**Kick-off: underwater ocean glider, 1000 m class, with its cradle**

We are starting work on a glider that travels by sinking and rising on wings, with no propeller. The buyers are survey integrators who fit it out for one client's stretch of sea at a time. Each client brings other sensors, so fitting and rebalancing them must be workshop routine. We plan 30 a year.

**At sea**
- Seawater to 1000 m, IP68, and 12 months in the water without corrosion repairs.
- 0.2 m/s through the water, pitch up to 45° nose down and nose up, and steering to a heading.
- It must still dive and climb where the water's density differs by 5 kg/m³ between surface and depth.
- 400 full-depth dives on one set of batteries.
- At the surface it fixes its position and reports by satellite, with the antenna tip 0.5 m clear of the water.

**Payload**
- 4 kg of sensors, weighed in air, on a 15 V supply.
- The first fit is a round oxygen sensor of 36 mm diameter and a round optical sensor of 63 mm. A conductivity instrument on an M6 foot may follow.
- Underwater connectors are 7/16-20 UNF with a half-inch piston seal.

**Handling**
- Two people launch it from a small boat: at most 65 kg in air, 3.1 m long and 1.2 m across.
- Knocks of 2 g in the van and on deck.
- Crews grab what they can reach: 100 N sideways on any wing, fin or antenna tip, and a 1 kN straight pull on the antenna's support.
- It is switched on and off on deck without being opened.
- The integrator changes batteries with hand tools, without a press.
- A cradle holds it on the workshop floor.

The choice of processes and suppliers is open.

# The design

**What a kilometre of water asks**

At 1000 m the pressure is 10.1 MPa. Three needs compete for the 65 kg: a hull that stands this pressure, batteries for 400 dives, and 4 kg of sensors that change with every client. The other load cases come from people: 100 N on a tip, a 1 kN pull at the tail, and knocks of 2 g.

**A dry hull inside a flooded skin**

One shell could be both pressure hull and streamlined body, but every new sensor would then need a hole in a pressure part. I separate the two. A dry aluminium hull of 260 mm diameter sits inside a flooded skin of 300 mm, and the tail behind the hull is an open wet bay with a hatch above and below.

A plain tube is the simplest hull. With its ends 780 mm apart it needs a wall of about 11 mm for a 2.5-fold reserve against buckling. I turn 6.5 mm panels between rings 6 mm wide instead. Spread over a 50 mm bay, a ring adds about 1 mm of wall, and the hoop stress is 10.1 × 130 / 7.6 = 173 MPa, against a yield of 276 for 6061-T6. That saves about 5 kg.

Three hull sections, a nose cap and an end cap meet on O-ringed spigots, each joint held by six M4 screws. All five are turned and hard anodised. At 30 a year turning needs no tooling, but it asks for round shapes and bays open to a grooving blade.

**Sinking and rising on oil**

The glider displaces 56 L. A density difference of 5 kg/m³, half of it each way from the trim point, takes 0.14 kg. A stroke that moves 852 cm³ of oil gives ±0.44 kg, so 0.30 kg, or 2.9 N, is left to drive it.

The oil goes from a reservoir in the hull to a rubber bladder in the wet bay. A sliding piston seal of 136 mm would rub along 427 mm of edge, so I use a rolling diaphragm. Its mean area of 137 cm² over 64 mm sweeps 876 cm³.

The pump moves 0.018 cm³ a turn. At 4000 rpm that is 1.2 cm³/s, so a full stroke takes 12 minutes. At depth the oil takes 10.1 MPa × 0.018 cm³ / 2π = 0.029 N m, or about 0.05 with losses, and the motor is rated for 0.08. A boost pump feeds it. For the dive a latching valve opens, and the hull's partial vacuum of 0.4 bar draws the oil back with 550 N against a spring of at most 69 N.

**Steering with the battery**

Moving fins need a shaft through the hull. At 10.1 MPa a 10 mm shaft is pushed in with 790 N, and its seal must work for months. I shift the battery inside instead, so no steering part passes through the hull.

*Pitch.* The 72-cell pack with its cage and brass weight weighs 117 N and slides 115 mm on two 12 mm rods. At 45° it needs 83 N plus friction. The motor's 0.025 N m, a 20:1 worm at 40% efficiency and a 4 mm ball screw at 90% give 280 N. The worm's 4.8° lead angle holds the pack without power.

*Roll.* The carriage turns 55° each way between two thin ball bearings. The brass and the low-lying cells pull back with about 3.2 N m at 90°, so 2.6 at 55°. The gearmotor's 0.6 N m through an 8:1 gear gives 4.5 after losses. Steel dowels are the end stops.

The hull shrinks at depth, so both bulkheads stand on thin curved blades that follow it, and the rear roll bearing floats on a wave washer.

**Skin, wings and tail**

Injection moulds for skins 0.7 and 1.2 m long make no sense for 30 sets a year. The two fairings are rotation moulded in HDPE with a 5 mm wall. No tool forms the inside, so no fit relies on it: steel sleeves locate the skin from its outside, rubber pads centre the nose, and a slit liner is turned to suit each neck.

Wings and rudder are milled from phenolic laminate. 100 N at a wing tip bends the 62 mm wide tang with about 27 MPa. At the rudder's root the same load gives about 58 MPa. The wing roots are printed solid in ASA, so they hold no air.

The antenna stands on a laminate tube, 25 mm outside and 17 inside. 100 N at the tip, 802 mm from the ferrule, bends it with 67 MPa.

**Sensors and balance**

Each hatch has a printed rack with two drilled rails. The oxygen sensor sits on the upper hatch and the optical one in the lower. The end cap has eight threaded ports, six of them with half-inch seal bores, and the cap's rim has an M6 thread for the conductivity instrument.

Nine steel plates at the nose and seven foam blocks at the tail set weight and pitch apart. The first fit weighs only 0.5 kg. The other 3.5 kg of a full payload ask for about 2.5 L of extra foam, cut for each client and threaded on four posts.

**Wiring past a moving battery**

Two lithium packs give 347 Ah at 15 V. The harness runs under the hull's crown behind a metal guard, clear of the carriage, and has slack for drawing out the oil engine. Leads to the carriage pass through its hollow front axle. The pack's own lead rolls as a U in a trough. Two reed switches, worked by a magnet from outside, turn the glider on and off.

**Building and opening it**

The oil engine is built on its deck, filled and bled, then joined to the end cap. The battery carriage is closed round the pack and slips into its front bearing, where a circlip holds it. Then come the aft hull, the rear bulkhead with its bearing, the engine, the electronics tray, the front hull and the nose. Skin, mast, rudder, hatches and wings follow. For a battery change the carriage comes out without a press, and the cage opens with screws. The cradle is screwed together from 20 mm pine boards.

**Against the brief**

- *1000 m, IP68:* to be tested. The ports in the end cap and the notch for the harness in one ring reach an estimated 210 MPa, three quarters of yield. These are the hull's weak spots.
- *12 months in the sea:* to be tested. The zincs hold 120 Ah, which is 500 days at an assumed 10 mA.
- *0.2 m/s, heading:* to be tested at sea.
- *45° pitch:* to be tested. The drive has the force, but the centre of gravity must lie within 12 mm below that of buoyancy (11.9 kg × 57.5 mm / 57.6 kg), less what the bladder takes: full, it lifts the tail on the climb. Both centres must be worked out for each fit.
- *Density difference:* met, with 0.30 kg left each way.
- *400 dives:* to be tested. The packs hold 18.7 MJ, or 47 kJ a dive. Pumping takes 710 s × 38 W = 27 kJ, and sensors and radio must live on the rest, 20 kJ. At 45° a dive lasts 3.9 hours, in which the two sensors would take 16 kJ if always on, so a power budget must set their hours.
- *Position, satellite, antenna 0.5 m clear:* to be tested. A bought modem and position receiver share the antenna. At 45° nose down, with the antenna shoe awash, the tip stands 0.58 m up.
- *Payload 4 kg, 15 V:* to be tested. Only 0.5 kg is fitted so far; a full load needs its own foam and a new tank trim.
- *Sensor and connector sizes:* met: the seats take 36 and 63 mm, the foot has its M6 thread, and six ports have 7/16-20 UNF threads with 12.7 mm seal bores.
- *Size:* met, at 2.74 m long and 1.00 m across, against 3.1 and 1.2.
- *65 kg:* met by calculation, at 57.6 kg with oil and trim, and about 62 with a full payload and its foam. That is above the 52 kg dry mass in the program's spec, so the first unit must be weighed.
- *2 g:* to be tested. There is no roll brake, and a sideways knock puts 6.4 N m on a drive whose peak is 6.5. Before release the gearbox's maker must confirm what it holds unpowered, or the carriage needs a transport lock, which isn't in the model yet.
- *100 N on tips:* to be tested. The weak spot is the HDPE skin round the wings' screws, at an estimated 14 MPa.
- *1 kN pull:* to be tested. The mast's cross bolt bears on its acetal shoe with 21 MPa.
- *Switching unopened:* to be tested. The magnet works across about 30 mm.
- *Battery change, cradle:* met, but after a change the hull's vacuum must be drawn again. The cradle's posts, 612 and 1176 mm from the nose, stand on either side of the centre of gravity.
- *30 a year:* not shown yet. Only the fairings and hatches need moulds or forming tools, but machine hours and delivery times have to be worked out.

There is no drop weight. If the pump fails at depth, nothing else brings the glider up. This stays open: either a weight with its own release is added, or the buyer agrees to bear the loss, which I have still to ask.

design.py (build123d, millimetres) builds the pieces and their assembly, and ends with product, the parts list, where each made piece names the folder of its shop programs. Its other words: bodies: what moves as one, the first standing still; joins: how the copies of a body hold; joints: a tree, each at 0 in the pose drawn; stops: copies that meet at the end of a range; couples: gears, screws, belts and cables; springs: their two ends; cables: drawn only; order: each copy with the way it comes from, and how far; show: about six seconds of the product at work; slings: cloth or cord fast to two bodies; yearly: how many are made in a year; spec: the ratings, loads, sizes and flows of such a product; drives: what moves each axis; tools: tool points with their payload; balances: it walks, flies, swims or balances; unit: two parts of one bought reducer or screw. Part 1 of 5:

FILE: design.py
"""The vehicle's own frame: x runs aft from the nose tip along the centre line, y to starboard, z up.
Angles round the centre line count from starboard (0) over the top (90)."""

import functools
import math
from typing import NamedTuple

from build123d import *


# ---------------------------------------------------------------- shared sizes and tools
AFT, FORE, UP, DOWN, STARBOARD, PORT = (1, 0, 0), (-1, 0, 0), (0, 0, 1), (0, 0, -1), (0, 1, 0), (0, -1, 0)
PITCHES = {2: 0.4, 2.5: 0.45, 3: 0.5, 4: 0.7, 5: 0.8, 6: 1, 8: 1.25}  # ISO coarse threads
CLEARANCE = {2: 2.4, 2.5: 2.9, 3: 3.4, 4: 4.5, 5: 5.5, 6: 6.6}  # ISO 273, medium
SINK = 2.24  # ISO 10642 head over thread diameter
LEAD_IN = 0.5
LOW, HIGH = (Align.CENTER, Align.CENTER, Align.MIN), (Align.CENTER, Align.CENTER, Align.MAX)


def sin(angle):
    return math.sin(math.radians(angle))


def cos(angle):
    return math.cos(math.radians(angle))


def tan(angle):
    return math.tan(math.radians(angle))


def polar(radius, angle, about=(0, 0)):
    return about[0] + radius * cos(angle), about[1] + radius * sin(angle)


def circle_of(radius, count, first=0, about=(0, 0)):
    return [polar(radius, first + 360 * k / count, about) for k in range(count)]


def both_sides(*places):
    return [(side * y, z) for y, z in places for side in (1, -1)]


def moved(point, way, distance):
    return tuple(p + w * distance for p, w in zip(point, way))


def against(way):
    return tuple(-w for w in way)


def facing(point, way):
    """A place whose -z points along way: that of a screw, or of the hole that takes it."""
    across = Vector(way).cross(Vector(UP if abs(way[0]) > 0.99 else AFT))
    return Plane(point, x_dir=across, z_dir=against(way)).location


class Drilling(NamedTuple):
    """A hole from its mouth along way. pitch: it is tapped; run_out: plain core hole under a blind thread; coned: it ends in the drill's point."""
    at: tuple
    way: tuple
    d: float
    depth: float
    sink: float = 0
    pitch: float = 0
    run_out: float = 0
    blind: bool = False
    reamed: bool = False
    coned: bool = False
    sink_angle: float = 90

    def from_behind(self):
        return self._replace(at=moved(self.at, self.way, self.depth), way=against(self.way))


def clear(at, way, screw, depth, sunk=False):
    return Drilling(at, way, CLEARANCE[screw], depth, SINK * screw if sunk else 0)


def tapped(at, way, screw, depth, blind=True, pitch=0):
    pitch = pitch or PITCHES[screw]
    return Drilling(at, way, screw, depth, 0, pitch, 2 * pitch if blind else 0, blind)


def under(holes, screw, depth, blind=True, gap=0):
    """The threads that lie in line behind clearance holes."""
    return [tapped(moved(h.at, h.way, h.depth + gap), h.way, screw, depth, blind) for h in holes]


def drills(holes, proud=0.6):
    """The solids that a list of holes takes out of a piece."""
    tools = []
    for h in holes:
        r, core, flare = h.d / 2, (h.d - h.pitch) / 2, round(tan(h.sink_angle / 2), 9)
        mouth = [(h.sink / 2 + proud * flare, proud), (r, (r - h.sink / 2) / flare)] if h.sink else [(r, proud)]
        end = h.depth + (0 if h.blind else 0.8)
        foot = [(r, -end), (core, -end), (core, -end - h.run_out), (0, -end - h.run_out - h.coned * core * tan(31))] if h.run_out else [(r, -end), (0, -end - h.coned * r * tan(31))]
        section = Face(Wire.make_polygon([(u, 0, v) for u, v in [(0, proud), *mouth, *foot]]))
        tools.append(Solid.revolve(section, 360, Axis.Z).moved(facing(h.at, h.way)))
    return tools


def skin_drills(holes):
    """The same for the skin, which curves both ways: these tools have spline faces."""
    return [tool.transform_geometry(Matrix()) for tool in drills(holes)]


def outline(points, plane=Plane.XY):
    """A closed sketch through points (u, v); (u, v, radius) is reached by an arc, clockwise if the radius is positive."""
    with BuildSketch(plane) as sketch:
        with BuildLine():
            for a, b in zip(points, [*points[1:], points[0][:2]]):
                if len(b) == 3:
                    RadiusArc(a[:2], b[:2], b[2])
                elif math.dist(a[:2], b) > 1e-6:
                    Line(a[:2], b)
        make_face()
    return sketch.sketch


def backwards(points):
    """The same line of points and arcs, run the other way."""
    return [points[-1][:2], *((*a[:2], -b[2]) if len(b) == 3 else a[:2] for a, b in zip(points[-2::-1], points[:0:-1]))]


def stepped(start, *steps, edge=LEAD_IN, bore=False):
    """Half section of diameters (d, length) in a row along x, with each outer corner chamfered."""
    points, x = [], start
    radii = [d / 2 for d, _ in steps]
    for k, (r, (_, length)) in enumerate(zip(radii, steps)):
        cuts = []
        for other in (k - 1, k + 1):
            rise = (r - radii[other]) * (-1 if bore else 1) if 0 <= other < len(radii) else 2 * edge
            cuts.append(min(edge, rise / 2) if rise > 0 else 0)
        a, b = (c * (1 if bore else -1) for c in cuts)
        points += [(x, r + a)] * bool(a) + [(x + abs(a), r), (x + length - abs(b), r)] + [(x + length, r + b)] * bool(b)
        x += length
    return points


def round_piece(outside, inside=None):
    """The section to revolve about x: the outside and the bore, both listed from front to back."""
    return outline([*outside, *backwards(inside or [(outside[0][0], 0), (outside[-1][0], 0)])])


def rounded(corners, plane=Plane.XY):
    """A polygon of corners (u, v, radius)."""
    with BuildSketch(plane) as sketch:
        with BuildLine():
            Polyline(*[c[:2] for c in corners], close=True)
        make_face()
        for u, v, radius in corners:
            if radius:
                fillet(sketch.vertices().sort_by_distance((u, v, 0))[0], radius)
    return sketch.sketch


# ---------------------------------------------------------------- fairings
BODY_R = 150
WALL = 5
SEAM = 1194
FORE_ARC, FORE_ARC_END, FORE_PATCHES = 4850, 1117, 12
NOSE_ARC, NOSE_ARC_END = 650, 100
AFT_ARC, AFT_ARC_START = 1275, 1230
NECK_BLEND, NECK_TAPER, NECK_R, NECK_END = 150, 3.5, 27.8, 1887
SEAM_GAP = 0.6
# No tool forms a moulding's inside, which strays by 1 mm, so nothing is fitted to it. The aft fairing slides on 1.5 clear, and is then pinned by a steel sleeve round each screw:
# its head lies in the moulded outside, and the screw clamps its foot on an insert or on the end cap
PIN_SLEEVE, PIN_SLEEVE_PLAY, PIN_SLEEVES = 6.5, 0.06, {4: (6.5, 11), 5: (8, 13.5)}  # length and play; barrel and head for each size of screw
TONGUE_R, TONGUE_END, TONGUE_TAPER, TONGUE_TIP_R = BODY_R - PIN_SLEEVE, 1222, 6, 142  # the fore fairing's tongue under the aft one
SEAM_SCREW_X, CAP_SCREW_X, CAP_SCREW_R = 1208, 1268, 149.2
FAIRING_SCREW_ANGLES = [22.5 + 45 * k for k in range(8)]
INSERT_D, INSERT_LENGTH, INSERT_PITCH, INSERT_HOLE = 6.5, 6, 0.8, 5.8  # they cut their own thread; sleeve or hatch bears on their face, so no screw can draw them out
# The wings' inserts have a flange inside, which spreads 100 N at a tip: 14 MPa in the wall. Their barrels end under the skin of the thinnest wall
TEE_NUT_D, TEE_NUT_FLANGE, TEE_NUT_BARREL_D, TEE_NUT_BARREL, TEE_NUT_SUNK = 20, 1.2, 5, 3.5, 1.9
FLOOD_HOLE = 12  # in the tip: the fore fairing floods and drains by it
SAIL_SLOT, SAIL_HOLE, SAIL_HOLE_X = 14, 22, 1268  # keyhole for the conductivity sail, which is off
HATCH_FRONT, HATCH_BACK = 1317, 1717
HATCH_FRONT_Z, HATCH_BACK_Z = 76, 36.5
HATCH_FRONT_R, HATCH_BACK_R = 45, 28
HATCH_WALL, HATCH_GAP, RECESS_CORNER = 3, 1.6, 2.5
RECESS = HATCH_WALL + 0.2
HATCH_SCREWS = [(1327, 54), (1327, 90), (1327, 126), (1375, 35), (1375, 145), (1515, 34), (1515, 146), (1652, 38), (1652, 142), (1706, 90)]
OPENING = [(1340, 98, 35), (1520, 81, 600), (1690, 36, 22)]  # half plan of the opening inside the ledge
WING_FLANGE_FRONT, WING_FLANGE_BACK, WING_FLANGE_HEIGHT, WING_FLANGE = 1201, 1420, 58, 4
WING_SCREWS_X, WING_SCREW_Z = (1250, 1373), 21.5
WING_BOSS_X, WING_BOSS_LENGTH, WING_BOSS_HEIGHT, WING_BOSS_CORNER, WING_BOSS_PLAY = 1321, 78, 30, 6, 0.5  # each wing's root reaches in through a slot
RUDDER_FRONT, RUDDER_BACK, RUDDER_THICK = 1765, 1842, 7
RUDDER_BOLTS_X, RUDDER_BOLT_SUNK = (1777, 1825), 0.8
SLEEVE_NUT_D, SLEEVE_NUT_LENGTH = 8, 22  # the bolts' nuts on the starboard side
RUDDER_SLOT = (RUDDER_BACK - RUDDER_FRONT + 7, RUDDER_THICK + 0.6)
RUDDER_MIDDLE = (RUDDER_FRONT + RUDDER_BACK) / 2


def skin_slope(x):
    """Degrees by which the skin leans in toward the tail, between the nose and the neck."""
    return math.degrees(math.asin(min(x - FORE_ARC_END, 0) / FORE_ARC + max(x - AFT_ARC_START, 0) / AFT_ARC))


def skin_r(x):
    return BODY_R - (FORE_ARC if x < SEAM else AFT_ARC) * (1 - cos(skin_slope(x)))


def neck_r(x, depth=0):
    return NECK_R + (NECK_END - x) * tan(NECK_TAPER) - depth / cos(NECK_TAPER)


def on_skin(x, angle, depth=0):
    """A point at a depth under the skin, and the way into the body there."""
    lean = skin_slope(x)
    way = (-sin(lean), *polar(-cos(lean), angle))
    return moved((x, *polar(skin_r(x), angle)), way, depth), way


def fore_line(depth):
    """Tip, nose arc and ogive, at a depth under the skin."""
    lean = -skin_slope(NOSE_ARC_END)
    cx, cr = NOSE_ARC_END + NOSE_ARC * sin(lean), skin_r(NOSE_ARC_END) - NOSE_ARC * cos(lean)
    tip = (NOSE_ARC ** 2 - cx ** 2 - cr ** 2) / (2 * (NOSE_ARC - cx))
    turn = math.degrees(math.atan2(-cr, tip - cx))
    ogive = [(*polar(FORE_ARC - depth, 90 + lean * k / FORE_PATCHES, (FORE_ARC_END, BODY_R - FORE_ARC)), FORE_ARC - depth + k) for k in range(FORE_PATCHES)]  # arcs of all but equal radius
    return [(depth, 0), (*polar(tip - depth, turn, (tip, 0)), tip - depth), (*polar(NOSE_ARC - depth, 90 + lean, (cx, cr)), NOSE_ARC - depth), *ogive[::-1]]


def aft_line(depth, front=SEAM, back=NECK_END):
    """Straight, ogive, blend and neck, at a depth under the skin."""
    centre = (AFT_ARC_START, BODY_R - AFT_ARC)
    reach = (NECK_END - centre[0]) * sin(NECK_TAPER) + (NECK_R - centre[1]) * cos(NECK_TAPER) + NECK_BLEND
    lean = NECK_TAPER + math.degrees(math.acos(reach / (AFT_ARC + NECK_BLEND)))
    blend = polar(AFT_ARC + NECK_BLEND, 90 - lean, centre)
    return [(front, BODY_R - depth), (AFT_ARC_START, BODY_R - depth), (*polar(AFT_ARC - depth, 90 - lean, centre), AFT_ARC - depth),
            (*polar(NECK_BLEND + depth, 270 - NECK_TAPER, blend), -NECK_BLEND - depth), (back, neck_r(back, depth))]


@functools.cache
def aft_body(depth, front=SEAM - 20, back=NECK_END + 20):
    with BuildPart() as body:
        revolve(round_piece(aft_line(depth, front, back)), Axis.X)
    return body.part


def hatch_side(grow):
    """The upper hatch seen from the side."""
    lift = grow * math.hypot(1, (HATCH_FRONT_Z - HATCH_BACK_Z) / (HATCH_BACK - HATCH_FRONT))
    front, back, top = HATCH_FRONT - grow, HATCH_BACK + grow, BODY_R + 20
    return rounded([(front, top, 0), (front, HATCH_FRONT_Z - lift, HATCH_FRONT_R + grow), (back, HATCH_BACK_Z - lift, HATCH_BACK_R + grow), (back, top, 0)], Plane.XZ)


def hatch_recesses(grow=0):
    """What the two recesses take out of the body; grown by the wall, what they take out of the room inside it."""
    with BuildPart() as recesses:
        extrude(hatch_side(HATCH_GAP + grow), BODY_R + 10, both=True)
        add(aft_body(RECESS + grow), mode=Mode.SUBTRACT)
        fillet(recesses.faces().filter_by(GeomType.REVOLUTION).edges(), RECESS_CORNER + grow)
        mirror(about=Plane.XY)
    return recesses.part


def hatch_opening():
    return rounded([*OPENING, *((x, -y, r) for x, y, r in OPENING[::-1])])


def sail_keyhole():
    with BuildSketch() as sketch:
        with Locations((SAIL_HOLE_X, 0)):
            Circle(SAIL_HOLE / 2)
            Rectangle(SAIL_HOLE_X - SEAM + 10, SAIL_SLOT, align=(Align.MAX, Align.CENTER))
    return sketch.sketch


def rudder_slot():
    with BuildSketch() as sketch:
        with Locations((RUDDER_MIDDLE, 0)):
            SlotOverall(*RUDDER_SLOT)
    return sketch.sketch


def wing_boss(y, grow=0):
    with BuildSketch(Plane.XZ.offset(-y)) as sketch:
        with Locations((WING_BOSS_X, 0)):
            RectangleRounded(WING_BOSS_LENGTH + 2 * grow, WING_BOSS_HEIGHT + 2 * grow, WING_BOSS_CORNER + grow)
    return sketch.sketch


def rudder_bolt_holes(radius, depth, sink=0):
    """For the bolts from port, and for their sleeve nuts from starboard, in a piece whose outside is radius(x)."""
    return [Drilling((x, side * radius(x), 0), (0, -side, 0), d, depth, sink) for side, d in ((-1, CLEARANCE[6]), (1, SLEEVE_NUT_D + 0.2)) for x in RUDDER_BOLTS_X]


SEAM_HOLES = [clear(*on_skin(SEAM_SCREW_X, a), 4, WALL, True) for a in FAIRING_SCREW_ANGLES]
SEAM_INSERTS = [Drilling(*on_skin(SEAM_SCREW_X, a, PIN_SLEEVE), INSERT_HOLE, WALL) for a in FAIRING_SCREW_ANGLES]
CAP_SCREW_HOLES = [clear((CAP_SCREW_X, *polar(CAP_SCREW_R, a)), (0, *polar(-1, a)), 5, WALL, True) for a in FAIRING_SCREW_ANGLES]
SLEEVE_HOLES = [h._replace(d=PIN_SLEEVES[screw][0], sink=PIN_SLEEVES[screw][1]) for screw, holes in ((4, SEAM_HOLES), (5, CAP_SCREW_HOLES)) for h in holes]
NOSE_HOLE = [Drilling((0, 0, 0), AFT, FLOOD_HOLE, 2 * WALL)]
HATCH_HOLES = [clear(*on_skin(x, a), 4, HATCH_WALL, True) for x, a in HATCH_SCREWS]
LOWER_HATCH_HOLES = [clear(*on_skin(x, a + 180), 4, HATCH_WALL, True) for x, a in HATCH_SCREWS]
HATCH_INSERTS = [Drilling(moved(h.at, h.way, RECESS), h.way, INSERT_HOLE, WALL) for h in HATCH_HOLES + LOWER_HATCH_HOLES]
WING_HOLES = [clear(*on_skin(x, side + s * math.degrees(math.asin(WING_SCREW_Z / (skin_r(x) + WING_FLANGE))), -WING_FLANGE), 4, WING_FLANGE, True)
              for side in (0, 180) for x in WING_SCREWS_X for s in (1, -1)]
WING_INSERTS = [Drilling(moved(h.at, h.way, WING_FLANGE), h.way, TEE_NUT_BARREL_D, WALL) for h in WING_HOLES]
NECK_HOLES = rudder_bolt_holes(lambda x: neck_r(x, -RUDDER_BOLT_SUNK), WALL + 2, SINK * 6 + 4 * RUDDER_BOLT_SUNK)
AFT_FAIRING_HOLES = SLEEVE_HOLES + HATCH_INSERTS + WING_INSERTS + NECK_HOLES


def fore_outside():
    step = SEAM - SEAM_GAP
    return [*fore_line(0), (step, BODY_R), (step, TONGUE_R), (TONGUE_END - TONGUE_TAPER, TONGUE_R), (TONGUE_END, TONGUE_TIP_R)]


def make_fore_fairing():
    step = SEAM - SEAM_GAP
    inside = [*fore_line(WALL), (step - WALL - 1, BODY_R - WALL), (step - WALL + 1.1, TONGUE_R - WALL + 1.5), (step - 1.8, TONGUE_R - WALL),
              (TONGUE_END - TONGUE_TAPER, TONGUE_R - WALL), (TONGUE_END, TONGUE_TIP_R - WALL)]
    with BuildPart() as fairing:
        revolve(round_piece(fore_outside(), inside), Axis.X)
        add(drills(SEAM_INSERTS + NOSE_HOLE), mode=Mode.SUBTRACT)
    return fairing.part


def make_aft_fairing():
    with BuildPart() as room:
        add(aft_body(WALL))
        add(hatch_recesses(WALL), mode=Mode.SUBTRACT)
    with BuildPart() as fairing:
        add(aft_body(0, SEAM, NECK_END))
        add(hatch_recesses(), mode=Mode.SUBTRACT)
        add(room.part, mode=Mode.SUBTRACT)
        extrude(hatch_opening(), BODY_R + 10, both=True, mode=Mode.SUBTRACT)
        extrude(sail_keyhole(), BODY_R + 10, dir=UP, mode=Mode.SUBTRACT)
        extrude(rudder_slot(), BODY_R, both=True, mode=Mode.SUBTRACT)
        extrude(wing_boss(0, WING_BOSS_PLAY), BODY_R + 10, both=True, mode=Mode.SUBTRACT)
        add(skin_drills(AFT_FAIRING_HOLES), mode=Mode.SUBTRACT)
    return fairing.part


def pin_sleeve_section(screw):
    """The outside and the bore, from the head on x = 0."""
    (barrel, head), bore, sink, rim = PIN_SLEEVES[screw], CLEARANCE[screw] / 2, SINK * screw / 2, 0.3
    r = (barrel - PIN_SLEEVE_PLAY) / 2
    return ([(0, head / 2 - rim), (rim, head / 2 - rim), (head / 2 - r, r), (PIN_SLEEVE - 0.2, r), (PIN_SLEEVE, r - 0.2)],
            [(0, sink), (sink - bore, bore), (PIN_SLEEVE, bore)])


def make_seam_sleeve():
    with BuildPart() as sleeve:
        revolve(round_piece(*pin_sleeve_section(4)), Axis.X)
    return sleeve.part


def make_cap_sleeve():
    with BuildPart() as sleeve:
        revolve(round_piece(*pin_sleeve_section(5)), Axis.X)
    return sleeve.part


# ---------------------------------------------------------------- hatches and the sensors on them
OPTODE_X, OPTODE_LIFT = 1480, 24  # the middle of the bracket's saddle, and the sensor's axis over the skin there
OPTODE = Plane(on_skin(OPTODE_X, 90)[0], x_dir=(cos(skin_slope(OPTODE_X)), 0, -sin(skin_slope(OPTODE_X))), z_dir=against(on_skin(OPTODE_X, 90)[1]))
OPTODE_D, OPTODE_FRONT, OPTODE_HEAD, OPTODE_BODY = 36, -58, 30, 50
OPTODE_BRACKET_FRONT, OPTODE_BRACKET_BACK, OPTODE_BRACKET_WIDTH, OPTODE_BRACKET_TOP = -42, 80, 26, 6
OPTODE_SCREWS_X = (1449, 1549)
OPTODE_BAND_U, BAND_WIDTH, BAND_THICK, BAND_SLOTS = 6, 8, 0.6, range(36, 205, 14)
OPTODE_CABLE_X, OPTODE_CABLE_HOLE = 1600, 18
PUCK_X, PUCK_D, PUCK_LENGTH, PUCK_PROUD = 1605, 63, 56, 16
PUCK = Plane(on_skin(PUCK_X, 90)[0], x_dir=(cos(skin_slope(PUCK_X)), 0, -sin(skin_slope(PUCK_X))), z_dir=against(on_skin(PUCK_X, 90)[1]))
PUCK_HOLE = PUCK_D + 1.5
# Each hatch carries the payload on a rack inside it: two rails, with holes for M5 bolts or band clamps, along the plane of the optode's bracket
RACK_LENGTH, RACK_RAIL_Y, RACK_RAIL, RACK_DEPTH, RACK_RIB_U, RACK_HOLES_U, RACK_HOLE_DEPTH = 160, 34, 8, 28, 45, range(-60, 61, 30), 20
TURNED_OVER = Rot(180, 0, 0)  # from the upper hatch to the lower one, and from the starboard wing to the port one


def in_plane(plane, *point):
    return tuple(plane.from_local_coords(point))


OPTODE_SCREW_HOLES = [clear(*on_skin(x, 90, 0.5 - OPTODE_BRACKET_TOP), 4, OPTODE_BRACKET_TOP, True) for x in OPTODE_SCREWS_X]
TOP_HATCH_HOLES = [*HATCH_HOLES, Drilling(*on_skin(OPTODE_CABLE_X, 90), OPTODE_CABLE_HOLE, HATCH_WALL + 1), *(clear(*on_skin(x, 90), 4, HATCH_WALL) for x in OPTODE_SCREWS_X)]


@functools.cache
def hatch_blank():
    with BuildPart() as hatch:
        add(aft_body(0))
        add(aft_body(HATCH_WALL), mode=Mode.SUBTRACT)
        extrude(hatch_side(0), BODY_R + 10, both=True, mode=Mode.INTERSECT)
    return hatch.part


def make_top_hatch():
    with BuildPart() as hatch:
        add(hatch_blank())
        add(skin_drills(TOP_HATCH_HOLES), mode=Mode.SUBTRACT)
    return hatch.part


def make_bottom_hatch():
    with BuildPart() as hatch:
        add(hatch_blank())
        add(skin_drills(HATCH_HOLES), mode=Mode.SUBTRACT)
        with BuildSketch(PUCK):
            Circle(PUCK_HOLE / 2)
        extrude(amount=20, both=True, mode=Mode.SUBTRACT)
    return hatch.part


def make_payload_rack():
    with BuildPart() as rack:
        with BuildSketch(Plane.XY.offset(-RACK_DEPTH)):
            with Locations((0, RACK_RAIL_Y), (0, -RACK_RAIL_Y)):
                RectangleRounded(RACK_LENGTH, RACK_RAIL, 3)
            with Locations((RACK_RIB_U, 0)):
                Rectangle(RACK_RAIL, 2 * RACK_RAIL_Y)
        extrude(amount=RACK_DEPTH)
        add(OPTODE.to_local_coords(aft_body(HATCH_WALL + BOND)), mode=Mode.INTERSECT)
        add(drills([clear((u, side * (RACK_RAIL_Y + RACK_RAIL / 2), -RACK_HOLE_DEPTH), (0, -side, 0), 5, RACK_RAIL) for u in RACK_HOLES_U for side in (1, -1)]), mode=Mode.SUBTRACT)
    return rack.part


# ---------------------------------------------------------------- wings and rudder
HALF_SPAN, WING_BACK = 500, 1413
WING_ROOT_Y, WING_ROOT_CHORD, WING_TIP_CHORD = 125, 209, 115
WING_ROOT_THICK, WING_TIP_THICK, TRAILING_EDGE = 13, 8, 1.6
WING_COLLAR, WING_COLLAR_WALL, WING_CORNER = 14, 2.5, 6
# Inside the collar the blade doesn't taper, and slides into a socket with a floor. Its tang goes on through the root's boss, 40 deep in all, and is bolted there:
# 100 N at the tip bears on the socket with 2 MPa, and bends the tang with 27
WING_SEAT_Y, WING_FLOOR, WING_PLAY = BODY_R + WING_COLLAR, 2.5, 0.2
TANG_Y, TANG_WIDTH, TANG_CORNER, TANG_BOLT_Y, TANG_BOLTS_APART, TANG_NUT_TRAP = 124, 62, 3.5, 133, 36, (7.4, 5)
BLEND_TOE, BLEND_CREST, BLEND_HEIGHT, BLEND_R = 18.5, 6, 6, 30  # from the flange up to the collar
RUDDER_HALF_SPAN, RUDDER_TANG, RUDDER_ROOT_CHORD, RUDDER_TIP_CHORD, RUDDER_TIP_THICK = 196, 37, 71, 36, 4.5
FOIL = [(0, 0), (0, 0.43), (0.2, 0.67), (0.55, 0.52)]  # control points of a symmetric section, in chords and thicknesses


def foil_points(back, chord, thick, grow=0):
    front, back = back - chord - grow, back + grow
    return [*((front + u * (back - front), v * (thick + 2 * grow)) for u, v in FOIL), (back, TRAILING_EDGE / 2 + grow)]


def foil(plane, *sizes):
    points = foil_points(*sizes)
    with BuildSketch(plane) as sketch:
        with BuildLine():
            for side in (1, -1):
                Bezier([(u, side * v) for u, v in points])
            Line(points[-1], (points[-1][0], -points[-1][1]))
        make_face()
    return sketch.sketch


def wing_foil(y):
    """Trailing edge, chord and thickness."""
    share = (y - WING_ROOT_Y) / (HALF_SPAN - WING_ROOT_Y)
    return WING_BACK, WING_ROOT_CHORD + share * (WING_TIP_CHORD - WING_ROOT_CHORD), WING_ROOT_THICK + share * (WING_TIP_THICK - WING_ROOT_THICK)


def wing_section(y, grow=0):
    return foil(Plane.XZ.offset(-y), *wing_foil(y), grow)


def wing_root_cut(play=0):
    """The body's plan outline, grown by the socket's floor and notched for the tang: the blade ends along it."""
    with BuildSketch() as cut:
        add(round_piece(aft_line(play - WING_FLOOR, SEAM - 20)))
        with Locations((WING_BOSS_X, TANG_Y - 10)):
            Rectangle(TANG_WIDTH + 2 * play, BODY_R, align=(Align.CENTER, Align.MIN), mode=Mode.SUBTRACT)
        fillet(cut.vertices().sort_by_distance((WING_BOSS_X, BODY_R, 0))[:2], TANG_CORNER - play)
    return cut.sketch


TANG_HOLES = [clear((WING_BOSS_X + s * TANG_BOLTS_APART / 2, TANG_BOLT_Y, WING_BOSS_HEIGHT / 2), DOWN, 4, WING_BOSS_HEIGHT - TANG_NUT_TRAP[1], True) for s in (-1, 1)]


def make_wing():
    with BuildPart() as wing:
        loft([foil(Plane.XZ.offset(-TANG_Y), *wing_foil(WING_SEAT_Y)), wing_section(WING_SEAT_Y), wing_section(HALF_SPAN)], ruled=True)
        extrude(wing_root_cut(), WING_ROOT_THICK, both=True, mode=Mode.SUBTRACT)
        fillet(wing.edges().sort_by_distance((WING_BACK, HALF_SPAN, 0))[0], WING_CORNER)
        add(drills(TANG_HOLES), mode=Mode.SUBTRACT)
    return wing.part


def wing_blend():
    """A hollow-flanked ridge that follows the skin along the flange."""
    toe, crest = math.sqrt((BODY_R + WING_FLANGE) ** 2 - BLEND_TOE ** 2) - 0.3, BODY_R + WING_FLANGE + BLEND_HEIGHT
    section = outline([(BODY_R - WALL, BLEND_TOE), (toe, BLEND_TOE), (crest, BLEND_CREST, -BLEND_R), (crest, -BLEND_CREST), (toe, -BLEND_TOE, -BLEND_R), (BODY_R - WALL, -BLEND_TOE)], Plane.YZ.offset(AFT_ARC_START))
    axis = Axis((AFT_ARC_START, BODY_R - AFT_ARC, 0), DOWN)
    with BuildPart() as blend:
        revolve(section.rotate(axis, -3), axis, 15)
        with BuildSketch(Plane.XZ):
            with Locations(((WING_FLANGE_FRONT + WING_FLANGE_BACK) / 2, 0)):
                RectangleRounded(WING_FLANGE_BACK - WING_FLANGE_FRONT - 2, 2 * BLEND_TOE + 2, BLEND_TOE)
        extrude(amount=-BODY_R - 20, mode=Mode.INTERSECT)
    return blend.part


def make_wing_root():
    with BuildPart() as flange:
        with BuildSketch(Plane.XZ):
            with Locations(((WING_FLANGE_FRONT + WING_FLANGE_BACK) / 2, 0)):
                RectangleRounded(WING_FLANGE_BACK - WING_FLANGE_FRONT, WING_FLANGE_HEIGHT, 2)
        extrude(amount=-BODY_R - 20)
        add(aft_body(-WING_FLANGE), mode=Mode.INTERSECT)
    with BuildPart() as inboard:
        add(aft_body(0))
        extrude(wing_boss(TANG_Y), WING_SEAT_Y - TANG_Y, dir=STARBOARD, mode=Mode.SUBTRACT)
    with BuildPart() as blade_socket:
        extrude(wing_section(WING_SEAT_Y, WING_PLAY), WING_SEAT_Y - TANG_Y + 5, both=True)
        extrude(wing_root_cut(WING_PLAY), WING_ROOT_THICK, both=True, mode=Mode.SUBTRACT)
    with BuildPart() as root:
        loft([wing_section(WING_ROOT_Y, WING_COLLAR_WALL + 3), wing_section(BODY_R + WING_COLLAR + 2, WING_COLLAR_WALL - 1)], ruled=True)
        add(aft_body(-WING_COLLAR), mode=Mode.INTERSECT)
        add(flange.part)
        add(wing_blend())
        add(inboard.part, mode=Mode.SUBTRACT)
        add(blade_socket.part, mode=Mode.SUBTRACT)
        add(skin_drills(WING_HOLES[:4]), mode=Mode.SUBTRACT)
        add(drills(TANG_HOLES), mode=Mode.SUBTRACT)
        with BuildSketch(*(facing(*h.from_behind()[:2]) for h in TANG_HOLES)):
            RegularPolygon(TANG_NUT_TRAP[0] / 2, 6, major_radius=False)
        extrude(amount=TANG_NUT_TRAP[1], mode=Mode.SUBTRACT)
    return root.part


RUDDER_HOLES = [clear((x, -RUDDER_THICK / 2, 0), STARBOARD, 6, RUDDER_THICK) for x in RUDDER_BOLTS_X]


def make_rudder():
    with BuildPart() as rudder:
        loft([foil(Plane.XY.offset(RUDDER_TANG), RUDDER_BACK, RUDDER_ROOT_CHORD, RUDDER_THICK - 0.2),
              foil(Plane.XY.offset(RUDDER_HALF_SPAN), RUDDER_BACK, RUDDER_TIP_CHORD, RUDDER_TIP_THICK)], ruled=True)
        mirror(about=Plane.XY)
        with Locations((RUDDER_MIDDLE, 0, 0)):
            Box(RUDDER_BACK - RUDDER_FRONT, RUDDER_THICK, 2 * RUDDER_TANG)
        add(drills(RUDDER_HOLES), mode=Mode.SUBTRACT)
    return rudder.part


# ---------------------------------------------------------------- antenna shoe and mast
SHOE_FRONT, SHOE_D, SHOE_HEAD_D, SHOE_BACK, SHOE_ROUND = 1757, 43, 53, 1917, 5
SOCKET_D, SOCKET_FLOOR = 32, 1848
SHOE_SLIT, SHOE_SLIT_FRONT = 1, NECK_END + 2
SHOE_SLOT = (RUDDER_SLOT[0], RUDDER_THICK + 0.2)
MAST_BOLT_X, MAST_BOLT_HOLE = 1895, 4.3  # it draws the slit head shut, and is a cross pin through ferrule and mast: 1 kN of pull bears on the shoe with 21 MPa
MAST_BOLT_SEATS = ((23, 8), (-21, 12))  # height and diameter, for its head and its nut
# The antenna's plug comes out of the socket by a window, and its lead is laid into an open groove
SHOE_GROOVE, SHOE_GROOVE_Z, SHOE_GROOVE_FLOOR, SHOE_WINDOW, SHOE_WINDOW_Z = 6, 10, 11.5, 14, 6
# A slit taper, turned to suit the moulding, fills the neck: the bolts draw neck, liner and shoe together on the rudder
LINER_BACK, LINER_BORE_D, LINER_DEPTH = 1880, SHOE_D + 0.1, WALL + 0.2
FERRULE_FRONT, FERRULE_BACK, FERRULE_D, FERRULE_LIP = 1872, 1941, 30, 5
MAST_D, MAST_FRONT, MAST_BACK = 25, FERRULE_FRONT + FERRULE_LIP, 2544
MAST_WALL = 4  # 100 N at the antenna's tip bends it with 67 MPa
SLEEVE_FRONT, SLEEVE_BACK, SLEEVE_D = 2504, 2583, 30
SLEEVE_WAIST_FRONT, SLEEVE_WAIST_BACK, SLEEVE_WAIST_ARC = 2526, 2556, 140
ANTENNA_TIP = 2743
BOND = 0.1  # glue line on a diameter

MAST_VENT = [Drilling((SLEEVE_FRONT - 6, 0, MAST_D / 2), DOWN, 3, MAST_WALL)]  # so that it traps no air
RUDDER_BOLT_SEATS = [h._replace(at=moved(h.at, h.way, 2 * RUDDER_BOLT_SUNK)) for h in NECK_HOLES]
SHOE_BOLT_HOLES = rudder_bolt_holes(lambda x: SHOE_D / 2, (SHOE_D - SHOE_SLOT[1]) / 2)
LINER_HOLES = rudder_bolt_holes(lambda x: neck_r(x, WALL - 0.5), 10)
SHOE_PIN_HOLES = [Drilling((MAST_BOLT_X, 0, z), DOWN if z > 0 else UP, MAST_BOLT_HOLE, abs(z) - SOCKET_D / 2) for z, _ in MAST_BOLT_SEATS]
SHOE_PIN_SEATS = [Drilling((MAST_BOLT_X, 0, math.copysign(SHOE_HEAD_D / 2, z)), DOWN if z > 0 else UP, d, SHOE_HEAD_D / 2 - abs(z), blind=True) for z, d in MAST_BOLT_SEATS]
FERRULE_PIN_HOLE, MAST_PIN_HOLE = ([Drilling((MAST_BOLT_X, 0, d / 2), DOWN, MAST_BOLT_HOLE, d)] for d in (SOCKET_D, MAST_D))
SHOE = [*stepped(SHOE_FRONT, (SHOE_D, NECK_END - SHOE_FRONT), (SHOE_HEAD_D, 10), edge=1)[:-2], (SHOE_BACK - SHOE_ROUND, SHOE_HEAD_D / 2), (SHOE_BACK, SHOE_HEAD_D / 2 - SHOE_ROUND, SHOE_ROUND)]
SHOE_BORE = [(SHOE_FRONT, 0), (SOCKET_FLOOR, 0), (SOCKET_FLOOR, SOCKET_D / 2), (SHOE_BACK - LEAD_IN, SOCKET_D / 2), (SHOE_BACK, SOCKET_D / 2 + LEAD_IN)]
NECK_START = aft_line(LINER_DEPTH)[-2]
NECK_CENTRE = polar(NECK_BLEND + LINER_DEPTH, 90 - NECK_TAPER, NECK_START)
LINER = [(SHOE_FRONT, NECK_CENTRE[1] - math.sqrt((NECK_BLEND + LINER_DEPTH) ** 2 - (NECK_CENTRE[0] - SHOE_FRONT) ** 2)), NECK_START, (LINER_BACK, neck_r(LINER_BACK, LINER_DEPTH))]
LINER_BORE = stepped(SHOE_FRONT, (LINER_BORE_D, LINER_BACK - SHOE_FRONT), bore=True)
FERRULE = stepped(FERRULE_FRONT, (SOCKET_D - 0.06, SHOE_BACK - FERRULE_FRONT), (FERRULE_D, FERRULE_BACK - SHOE_BACK))
FERRULE_BORE = stepped(FERRULE_FRONT, (MAST_D - 4, FERRULE_LIP), (MAST_D + BOND, FERRULE_BACK - MAST_FRONT), edge=0.3, bore=True)
SLEEVE_WAIST = [(SLEEVE_WAIST_FRONT, SLEEVE_D / 2), (SLEEVE_WAIST_BACK, SLEEVE_D / 2, -SLEEVE_WAIST_ARC)]
SLEEVE = sorted(stepped(SLEEVE_FRONT, (SLEEVE_D, SLEEVE_BACK - SLEEVE_FRONT), edge=1) + SLEEVE_WAIST)
SLEEVE_BORE = stepped(SLEEVE_FRONT, (MAST_D + BOND, SLEEVE_BACK - SLEEVE_FRONT), bore=True)


def shoe_slot():
    with BuildSketch() as sketch:
        with Locations((RUDDER_MIDDLE, 0)):
            SlotOverall(*SHOE_SLOT)
    return sketch.sketch


def shoe_groove():
    with BuildSketch(Plane.XZ.offset(-SHOE_GROOVE_FLOOR)) as sketch:
        with Locations(((SHOE_FRONT + SOCKET_FLOOR) / 2, SHOE_GROOVE_Z)):
            SlotOverall(SOCKET_FLOOR - SHOE_FRONT + 3 * SHOE_GROOVE, SHOE_GROOVE)
    return sketch.sketch


def shoe_window():
    with BuildSketch(Plane.XZ) as sketch:
        with Locations(((SOCKET_FLOOR + FERRULE_FRONT) / 2, SHOE_WINDOW_Z)):
            RectangleRounded(FERRULE_FRONT - SOCKET_FLOOR, SHOE_WINDOW, 4)
    return sketch.sketch


def make_antenna_shoe():
    with BuildPart() as shoe:
        revolve(round_piece(SHOE, SHOE_BORE), Axis.X)
        extrude(shoe_slot(), SHOE_D, both=True, mode=Mode.SUBTRACT)
        with Locations((SHOE_SLIT_FRONT, 0, 0)):  # the head is slit, and clamps the mast
            Box(40, 2 * SHOE_HEAD_D, SHOE_SLIT, align=(Align.MIN, Align.CENTER, Align.CENTER), mode=Mode.SUBTRACT)
        for way_out in (shoe_groove(), shoe_window()):
            extrude(way_out, SHOE_D / 2 + 1, dir=STARBOARD, mode=Mode.SUBTRACT)
        for holes in (SHOE_BOLT_HOLES, SHOE_PIN_SEATS, SHOE_PIN_HOLES):
            add(drills(holes), mode=Mode.SUBTRACT)
    return shoe.part


def liner_slit():
    """The rudder's slot, run out at the front."""
    with BuildSketch() as sketch:
        with Locations((RUDDER_MIDDLE - RUDDER_SLOT[1], 0)):
            SlotOverall(RUDDER_SLOT[0] + 2 * RUDDER_SLOT[1], RUDDER_SLOT[1])
    return sketch.sketch


def make_neck_liner():
    with BuildPart() as liner:
        revolve(round_piece(LINER, LINER_BORE), Axis.X)
        extrude(liner_slit(), SHOE_D, both=True, mode=Mode.SUBTRACT)
        add(drills(LINER_HOLES), mode=Mode.SUBTRACT)
    return liner.part


def make_mast_ferrule():
    with BuildPart() as ferrule:
        revolve(round_piece(FERRULE, FERRULE_BORE), Axis.X)
        add(drills(FERRULE_PIN_HOLE), mode=Mode.SUBTRACT)
    return ferrule.part


def make_mast():
    with BuildPart() as mast:
        with BuildSketch(Plane.YZ.offset(MAST_FRONT)):
            Circle(MAST_D / 2)
            Circle(MAST_D / 2 - MAST_WALL, mode=Mode.SUBTRACT)
        extrude(amount=MAST_BACK - MAST_FRONT)
        add(drills(MAST_VENT + MAST_PIN_HOLE), mode=Mode.SUBTRACT)
    return mast.part


def make_mast_sleeve():
    with BuildPart() as sleeve:
        revolve(round_piece(SLEEVE, SLEEVE_BORE), Axis.X)
    return sleeve.part


def make_antenna():
    spigot = MAST_D / 2 - MAST_WALL - BOND
    with BuildPart() as antenna:
        revolve(round_piece([(MAST_BACK - 30, spigot), (MAST_BACK, spigot), (MAST_BACK, MAST_D / 2), (ANTENNA_TIP - 8, MAST_D / 2), (ANTENNA_TIP, MAST_D / 2 - 8, 8)]), Axis.X)
    return antenna.part


# ---------------------------------------------------------------- wet sensors; each stands on z = 0 of its own plane on the skin
SADDLE_LENGTH, SADDLE_TOP, BAND_TUNNEL = 40, 11, 3
OPTODE_BACK, OPTODE_PLUG = OPTODE_FRONT + OPTODE_HEAD + OPTODE_BODY, 40
WET_PLUG_D, OPTODE_PLUG_D = 17, 24
COAX_PLUG_D, COAX_PLUG, COAX_NOSE_D = 12, 30, 8
COLLAR_D, COLLAR_FOOT, COLLAR_JAW_TOP, COLLAR_SLIT = 78, -36, -17, 1.5
COLLAR_LUG, COLLAR_LUG_WIDTH = 52, 18
PUCK_CAP_D, PUCK_CAP_HEIGHT, PUCK_CAP_TOP = 68, 15, 2.5
BALL_D, BALL_X, BALL_ANGLE, BALL_EYE, LINE_D = 42, 1703, 84, 16, 3
COLLAR_HOLE = [clear((-45, -COLLAR_LUG_WIDTH / 2, (COLLAR_FOOT + COLLAR_JAW_TOP) / 2), STARBOARD, 4, COLLAR_LUG_WIDTH)]
BALL_CENTRE = on_skin(BALL_X, BALL_ANGLE, -BALL_D / 2 - 0.12)
LINE_TURNS = ((1682, 1648), (1716, 1660))  # x over the top, and x underneath
KNOT_AT, KNOT_D = 0.014, 8
OPTODE_AXIS = Axis((0, 0, OPTODE_LIFT), AFT)


def make_optode_bracket():
    with BuildPart() as bracket:
        with Locations(((OPTODE_BRACKET_FRONT + OPTODE_BRACKET_BACK) / 2, 0, 0)):
            Box(OPTODE_BRACKET_BACK - OPTODE_BRACKET_FRONT, OPTODE_BRACKET_WIDTH, 30)
        add(OPTODE.to_local_coords(aft_body(0.5 - OPTODE_BRACKET_TOP)), mode=Mode.INTERSECT)
        with Locations((0, 0, SADDLE_TOP)):
            Box(SADDLE_LENGTH, OPTODE_BRACKET_WIDTH, SADDLE_TOP, align=HIGH)
        add(OPTODE.to_local_coords(aft_body(-0.1)), mode=Mode.SUBTRACT)
        with Locations((0, 0, OPTODE_LIFT)):
            Cylinder(OPTODE_D / 2, SADDLE_LENGTH + 2, rotation=(0, 90, 0), mode=Mode.SUBTRACT)
        with Locations((OPTODE_BAND_U, 0, BAND_TUNNEL)):
            Box(BAND_WIDTH + 1, 2 * OPTODE_BRACKET_WIDTH, 10, align=HIGH, mode=Mode.SUBTRACT)
        add([OPTODE.to_local_coords(tool) for tool in skin_drills(OPTODE_SCREW_HOLES)], mode=Mode.SUBTRACT)
    return bracket.part


def make_optode_body():
    with BuildPart() as body:
        revolve(Pos(0, 0, OPTODE_LIFT) * round_piece(stepped(OPTODE_FRONT + OPTODE_HEAD, (OPTODE_D, OPTODE_BODY), (11, 14), edge=0.8)), OPTODE_AXIS)
    return body.part


def make_optode_head():
    with BuildPart() as head:
        revolve(Pos(0, 0, OPTODE_LIFT) * round_piece(stepped(OPTODE_FRONT, (OPTODE_D, OPTODE_HEAD), edge=1)), OPTODE_AXIS)
        window = Plane((OPTODE_FRONT, 0, OPTODE_LIFT + 4), z_dir=(-cos(50), 0, sin(50)))  # the sensing foil looks forward and up
        split(bisect_by=window, keep=Keep.BOTTOM)
    return head.part


def make_wet_plug(d=WET_PLUG_D):
    """A moulded rubber plug; its mouth is at x = 0."""
    with BuildPart() as plug:
        revolve(round_piece([(0, d / 2), (OPTODE_PLUG - 10, d / 2), (OPTODE_PLUG, 4.5)], [(0, 5.35), (14, 5.35), (14, 2.5), (OPTODE_PLUG, 2.5)]), Axis.X)
    return plug.part


def make_coax_plug():
    """Its mouth is at x = 0."""
    with BuildPart() as plug:
        revolve(round_piece([(0, COAX_PLUG_D / 2), (COAX_PLUG - 8, COAX_PLUG_D / 2), (COAX_PLUG, 4)], [(0, COAX_NOSE_D / 2 - 0.15), (14, COAX_NOSE_D / 2 - 0.15), (14, 2.25), (COAX_PLUG, 2.25)]), Axis.X)
    return plug.part


def make_hose_clamp():
    half = OPTODE_BRACKET_WIDTH / 2
    touch = math.degrees(math.atan2(BAND_TUNNEL - OPTODE_LIFT, half) + math.acos(OPTODE_D / 2 / math.hypot(half, OPTODE_LIFT - BAND_TUNNEL)))
    y, z = polar(OPTODE_D / 2, touch, (0, OPTODE_LIFT))
    inside = outline([(-half, BAND_TUNNEL), (-y, z), (0, OPTODE_LIFT + OPTODE_D / 2, OPTODE_D / 2), (y, z, OPTODE_D / 2), (half, BAND_TUNNEL)])
    with BuildPart() as band:
        with BuildSketch(Plane.YZ.offset(OPTODE_BAND_U)):
            add(inside)
            offset(amount=BAND_THICK)
            with Locations((OPTODE_D / 2 + 4, OPTODE_LIFT)):  # worm housing
                Rectangle(8, 14)
            add(inside, mode=Mode.SUBTRACT)
        extrude(amount=BAND_WIDTH / 2, both=True)
        with Locations(*(Pos(OPTODE_BAND_U, *polar(OPTODE_D / 2, a, (0, OPTODE_LIFT))) * Rot(a, 0, 0) for a in BAND_SLOTS)):
            Box(BAND_WIDTH / 2, 4 * BAND_THICK, 1.6, mode=Mode.SUBTRACT)
    return band.part

def make_puck_collar():
    with BuildPart() as collar:
        with BuildSketch(Plane.XY.offset(COLLAR_FOOT)):
            Circle(COLLAR_D / 2)
            Rectangle(COLLAR_LUG, COLLAR_LUG_WIDTH, align=(Align.MAX, Align.CENTER))
            Circle(PUCK_D / 2 + 0.1, mode=Mode.SUBTRACT)
            Rectangle(COLLAR_LUG + 1, COLLAR_SLIT, align=(Align.MAX, Align.CENTER), mode=Mode.SUBTRACT)
        extrude(amount=-COLLAR_FOOT)
        with Locations((5, 0, COLLAR_JAW_TOP)):  # the jaws stand clear of the hatch, so that they can close
            Box(COLLAR_D, 2 * COLLAR_D, 30, align=(Align.MAX, Align.CENTER, Align.MIN), mode=Mode.SUBTRACT)
        add(PUCK.to_local_coords(aft_body(HATCH_WALL + BOND)), mode=Mode.INTERSECT)
        add(drills(COLLAR_HOLE), mode=Mode.SUBTRACT)
    return collar.part


def make_optical_puck():
    with BuildPart() as puck:
        with Locations((0, 0, PUCK_PROUD)):
            Cylinder(PUCK_D / 2, PUCK_LENGTH, align=HIGH)
        chamfer(puck.edges().filter_by(GeomType.CIRCLE), 1)
        with Locations((0, 0, PUCK_PROUD - PUCK_LENGTH)):
            Cylinder(5.5, 14, align=HIGH)
    return puck.part


def make_puck_cap():
    with BuildPart() as cap:
        with Locations((0, 0, PUCK_PROUD + PUCK_CAP_TOP)):
            Cylinder(PUCK_CAP_D / 2, PUCK_CAP_HEIGHT, align=HIGH)
        fillet(cap.edges().sort_by(Axis.Z)[-1], 4)
        with Locations((0, 0, PUCK_PROUD)):
            Cylinder(PUCK_D / 2 - 0.7, PUCK_CAP_HEIGHT, align=HIGH, mode=Mode.SUBTRACT)
    return cap.part


def make_recovery_ball():
    with BuildPart() as ball:
        Sphere(BALL_D / 2)
        Sphere(BALL_D / 2 - 1.2, mode=Mode.SUBTRACT)
        ways = [(cos(tilt) * cos(turn), cos(tilt) * sin(turn), sin(tilt)) for tilt, step in ((0, 60), (50, 120)) for turn in range(30, 360, step)]
        add(drills([Drilling(moved((0, 0, 0), way, BALL_D / 2), against(way), 5.5, 2) for way in ways]), mode=Mode.SUBTRACT)
        add(drills([Drilling((-BALL_D / 2, 0, -BALL_EYE), AFT, LINE_D + 0.5, BALL_D)]), mode=Mode.SUBTRACT)
    return ball.part


def make_recovery_line():
    """From its loose end twice round the tail, and through the ball between the turns."""
    def turn(top, bottom, first, last):
        return [on_skin((top + bottom) / 2 + (top - bottom) / 2 * sin(a), a, -LINE_D / 2 - 0.05)[0] for a in range(first, last + 1, 15)]
    eye = [(facing(*BALL_CENTRE) * Pos(u, 0, -BALL_EYE)).position for u in (-14, 0, 14)]
    loose_end = [on_skin(LINE_TURNS[0][0] - 7, 84, -17)[0], on_skin(LINE_TURNS[0][0] - 2, 90, -6)[0]]
    with BuildPart() as cord:
        with BuildLine():
            way = Spline(*loose_end, *turn(*LINE_TURNS[0], 105, 375), *eye, *turn(*LINE_TURNS[1], 135, 405))
        with BuildSketch(Plane(way @ 0, z_dir=way % 0)):
            Circle(LINE_D / 2)
        sweep(path=way)
        with Locations(Plane(way @ KNOT_AT, z_dir=way % KNOT_AT)):
            Sphere(KNOT_D / 2)
    return cord.part


# ---------------------------------------------------------------- pressure hull for 10.1 MPa
# At 1000 m panels and rings bear 170 MPa at most, the end cap's ports and the harness's scallop 210, three quarters of yield; the hull would buckle at two and a half times that depth.
HULL_R, NOSE_R = 130, 101
NOSE_JOINT, FORE_JOINT, MID_JOINT, AFT_JOINT = 480, 773, 1010, 1259
PANEL, ARCH, RIB, RIB_DEPTH = 6.5, 1, 6, 15.5  # arched panels between rings: the hull shrinks 3.5e-5 a bar, and sea water 4.5e-5
LIP, SPIGOT, SPIGOT_WALL, CAP_SPIGOT_WALL, SPIGOT_PLAY = 6, 25, 11.5, 13, 0.09  # H8/f7 once the hard anodising has grown on spigot and socket
# Each socket is stepped: its O-ring passes the screw holes 0.5 clear, and is squeezed only behind them, on a taper of 16 degrees
STEP, STEP_END, TAPER_END = 1.2, 10.3, 14.5
CORD, GROOVE_START, GROOVE_WIDTH, GROOVE_DEPTH = 3.5, 16, 4.8, 2.75  # static O-ring, squeezed 20% and stretched 2%
JOINT_SCREW_BACK, JOINT_SCREWS = 7, 6
PLATE_R, PLATE_ROOM, PLATE_SCREW_R = 120.5, 42, 116.5  # the plates on the spigots' faces
CONE_DEPTH = 8.5  # the electronics hull's rings, under the skin
# Four rubber pads on a spider centre the hull's nose in the fore fairing. They are squeezed 20%, or 10 to 30 as its wall strays, and the spider's arms bear on the trim plates
PAD_X, PAD_D, PAD, PAD_SQUEEZE, PAD_LIP, PAD_ANGLES = 418, 20, 10, 2, 2, range(45, 360, 90)
NOSE_SPIDER, NOSE_SPIDER_ARM, NOSE_SPIDER_PLAY = 4, 22, 0.3
CONE_RINGS, FORE_RINGS, AFT_RINGS = (515, 728), (779, 980), (1014, 1212)
BAYS = 4
SHELF_RING_R, SHELF_RING_SCREW_R = 103, 109  # the aft hull's middle ring carries the rear bulkhead
GUARD_Z, GUARD, GUARD_WIDTH = 107, 2, 22  # a strip under the hull's crown keeps the harness off the mass shifter, which sweeps R 105
SCALLOP_R, SCALLOP_TOP = 70, 112.5  # both pass the middle ring in a shallow scallop, which leaves no corner in it
CAP_LAND_R, CAP_LAND_FRONT, CAP_LAND_END = CAP_SCREW_R - PIN_SLEEVE, CAP_SCREW_X - 6, CAP_SCREW_X + 6  # the aft fairing is screwed to this land
CAP_FLATS = 276  # across four flats on it, which pass the flood water, and the wings' tee nuts on the thickest wall
CAP_R, CAP_BLEND, CAP_KNUCKLE_X, CAP_ARC, CAP_INNER_ARC, CAP_FACE, CAP_FLOOR = 121, 8, 1296, 86, 55, 1378, 1352
NOSE_FACE, NOSE_FLAT_R, NOSE_FLOOR, NOSE_FLOOR_R = 432, 56, 452, 50
PORT_THREAD, PORT_PITCH, PORT_CIRCLE, PORT_SHANK = 11.11, 1.27, 46, 30  # 7/16-20 UNF, as wet-mate connectors have
SEAL_BORE_D, SEAL_BORE, SEAL_BORE_MOUTH = 12.7, 7, 13.7  # the half-inch bore for a connector's piston seal, ahead of its thread
SEAL_LAND, SEAL_LAND_PLAY, SEAL_GROOVE_X, SEAL_GROOVE, SEAL_GROOVE_D = 6, 0.06, -3.5, 2.1, 10.3
FEED_THREAD, FEED_PITCH, FEED_SEAL_D, FEED_SEAL_DEPTH = 16, 1.5, 22, 1.5
# Threads and countersinks are masked from the anodising, so the joints' screws bond the five sections. The three zincs give 120 Ah: 10 mA for 16 months
ANODE_R, ANODE_D, ANODE_LENGTH, ANODE_STUD = 53, 16, 50, 8
NOSE_ANODE_D, NOSE_ANODE_LENGTH, NOSE_ANODE_THREAD = 20, 28, 22


def rings(first, last):
    return [first + (last - first) * k / BAYS for k in range(BAYS + 1)]


def ribbed(stations, radius, land=0):
    """The outside and the bore of the arched panels and their ribs, from the first ring to the last; land: a straight end to each bay's floor."""
    outside, bore = [(stations[0], radius(stations[0]))], []
    for a, b in zip(stations, stations[1:]):
        arc = (b - a) ** 2 / 8 / ARCH
        front, back = a + RIB / 2, b - RIB / 2
        first, last = (radius(x) + ARCH * (1 - ((2 * x - a - b) / (b - a)) ** 2) - PANEL for x in (front, back - land))
        outside.append((b, radius(b), arc))
        bore += [(front, radius(a) - RIB_DEPTH), (front, first), (back - land, last, arc), *[(back, last)] * bool(land), (back, radius(b) - RIB_DEPTH)]
    return outside, bore


def spigot(joint, radius, way):
    """From the tip to the shoulder's edge; way is 1 if it points aft."""
    r = radius - LIP - SPIGOT_PLAY
    steps = [(SPIGOT, r - 0.5), (SPIGOT - 1.5, r), (GROOVE_START + GROOVE_WIDTH, r), (GROOVE_START + GROOVE_WIDTH, r - GROOVE_DEPTH),
             (GROOVE_START, r - GROOVE_DEPTH), (GROOVE_START, r), (TAPER_END - 0.5, r), (STEP_END - 0.5, r + STEP), (0, r + STEP)]
    return [(joint + way * s, height) for s, height in steps]


def socket(joint, radius, way):
    """From the mouth, over the screws' land and the seal's taper, to the foot of the bore; way is 1 if it runs aft."""
    r = radius - LIP
    return [(joint + way * s, height) for s, height in ((0, r + STEP + 0.5), (2, r + STEP), (STEP_END, r + STEP), (TAPER_END, r), (SPIGOT + 0.5, r))]


def joint_holes(joint, radius, way):
    return [clear((joint + way * JOINT_SCREW_BACK, *polar(radius, a)), (0, *polar(-1, a)), 4, LIP - STEP, True) for a in range(30, 360, 360 // JOINT_SCREWS)]


def cone_r(x):
    return skin_r(x) - CONE_DEPTH


def hull_end(joint):
    return [(joint - LEAD_IN, HULL_R), (joint, HULL_R - LEAD_IN)]


def plate_room(joint):
    return [(joint - PLATE_ROOM, PLATE_R + 0.5), (joint - SPIGOT - 0.5, PLATE_R + 0.5), *socket(joint, HULL_R, -1)[::-1]]


def battery_hull(joint, first_and_last, end):
    panels, bays = ribbed(rings(*first_and_last), lambda x: HULL_R)
    inner = HULL_R - LIP - SPIGOT_WALL
    return ([*spigot(joint, HULL_R, -1), (joint, HULL_R - LEAD_IN), (joint + LEAD_IN, HULL_R), *panels, *hull_end(end)],
            [(joint - SPIGOT, inner), (bays[0][0], inner), *bays[1:]])


JOINT_HOLES = [joint_holes(NOSE_JOINT, NOSE_R, 1), *(joint_holes(x, HULL_R, -1) for x in (FORE_JOINT, MID_JOINT, AFT_JOINT))]
JOINT_THREADS = [under(holes, 4, 6.3, gap=SPIGOT_PLAY) for holes in JOINT_HOLES]
CONE_PANELS, CONE_BAYS = ribbed(rings(*CONE_RINGS), cone_r, 6)  # the land is as wide as the grooving blade
ELECTRONICS_HULL = [(NOSE_JOINT, NOSE_R - LEAD_IN), (NOSE_JOINT + LEAD_IN, NOSE_R), (NOSE_JOINT + 12, NOSE_R),
                    *CONE_PANELS, (FORE_JOINT - PLATE_ROOM, skin_r(FORE_JOINT - PLATE_ROOM) - 6.5), (FORE_JOINT - 15, HULL_R), *hull_end(FORE_JOINT)]
ELECTRONICS_HULL_BORE = [*socket(NOSE_JOINT, NOSE_R, 1), (NOSE_JOINT + SPIGOT + 0.5, CONE_BAYS[0][1]), *CONE_BAYS, (FORE_JOINT - PLATE_ROOM, CONE_BAYS[-1][1]), *plate_room(FORE_JOINT)]
FORE_HULL, FORE_HULL_BORE = battery_hull(FORE_JOINT, FORE_RINGS, MID_JOINT)
FORE_HULL_BORE += [(MID_JOINT - SPIGOT - 0.5, HULL_R - RIB_DEPTH), *socket(MID_JOINT, HULL_R, -1)[::-1]]
SHELF_RING_BACK = sum(AFT_RINGS) / 2 + RIB / 2
AFT_HULL, AFT_HULL_BORE = battery_hull(MID_JOINT, AFT_RINGS, AFT_JOINT)
AFT_HULL_BORE = [(p[0], SHELF_RING_R) if SHELF_RING_BACK - RIB <= p[0] <= SHELF_RING_BACK and p[1] == HULL_R - RIB_DEPTH else p for p in AFT_HULL_BORE]
AFT_HULL_BORE += [(AFT_JOINT - PLATE_ROOM, HULL_R - RIB_DEPTH), *plate_room(AFT_JOINT)]
NOSE_CAP = [(NOSE_FACE, NOSE_FLAT_R), (NOSE_JOINT - 6, NOSE_R - 1.5, 75), (NOSE_JOINT, NOSE_R - 0.5), *spigot(NOSE_JOINT, NOSE_R, 1)[::-1]]
NOSE_BORE_R, CAP_BORE_R = (r - LIP - CAP_SPIGOT_WALL for r in (NOSE_R, HULL_R))
NOSE_CAP_BORE = [(NOSE_FACE, 0), (NOSE_FLOOR, 0), (NOSE_FLOOR, NOSE_FLOOR_R), (NOSE_JOINT + 4, NOSE_BORE_R, NOSE_BORE_R - NOSE_FLOOR_R + 1), (NOSE_JOINT + SPIGOT, NOSE_BORE_R)]
END_CAP = [*spigot(AFT_JOINT, HULL_R, -1), (AFT_JOINT, HULL_R), (CAP_LAND_FRONT, HULL_R), (CAP_LAND_FRONT, CAP_LAND_R - 1), (CAP_LAND_FRONT + 1, CAP_LAND_R),
           (CAP_LAND_END - 1.5, CAP_LAND_R), (CAP_LAND_END, CAP_LAND_R - 0.8), (CAP_LAND_END, CAP_R + CAP_BLEND), (CAP_LAND_END + CAP_BLEND, CAP_R, -CAP_BLEND),
           (CAP_KNUCKLE_X, CAP_R), (CAP_FACE, CAP_R - CAP_ARC + math.sqrt(CAP_ARC ** 2 - (CAP_FACE - CAP_KNUCKLE_X) ** 2), CAP_ARC)]
END_CAP_BORE = [(AFT_JOINT - SPIGOT, CAP_BORE_R), (CAP_FLOOR - CAP_INNER_ARC, CAP_BORE_R), (CAP_FLOOR, CAP_BORE_R - CAP_INNER_ARC, CAP_INNER_ARC), (CAP_FLOOR, 0), (CAP_FACE, 0)]

FRONT_BULKHEAD, BULKHEAD = FORE_JOINT - SPIGOT - 10, 10
DECK_FRONT, DECK = AFT_JOINT - SPIGOT - 5, 5
SPIDER_ARMS, SPIDER_ARM = (90, 210, 330), 20
# At depth the hull shrinks 0.1 in radius at the front bulkhead and 0.22 at the rear one. Each stands on three feet at the ends of curved blades,
# which follow with 170 N and 100 MPa at most, so that no foot slides under its screws. Angles: each blade's root; from there, its foot and screws
FRONT_BLADES, FRONT_BLADE, FRONT_FOOT, FRONT_FOOT_SCREWS = (28, 167, 276), 4, (15, 29), (19, 25)
REAR_BLADES, REAR_BLADE, REAR_FOOT, REAR_FOOT_SCREWS = [a + 5 for a in SPIDER_ARMS], 3, (22, 36), (26, 32)
FRONT_BULKHEAD_HOLES = [clear((FRONT_BULKHEAD, *polar(PLATE_SCREW_R, a + s)), AFT, 4, BULKHEAD) for a in FRONT_BLADES for s in FRONT_FOOT_SCREWS]
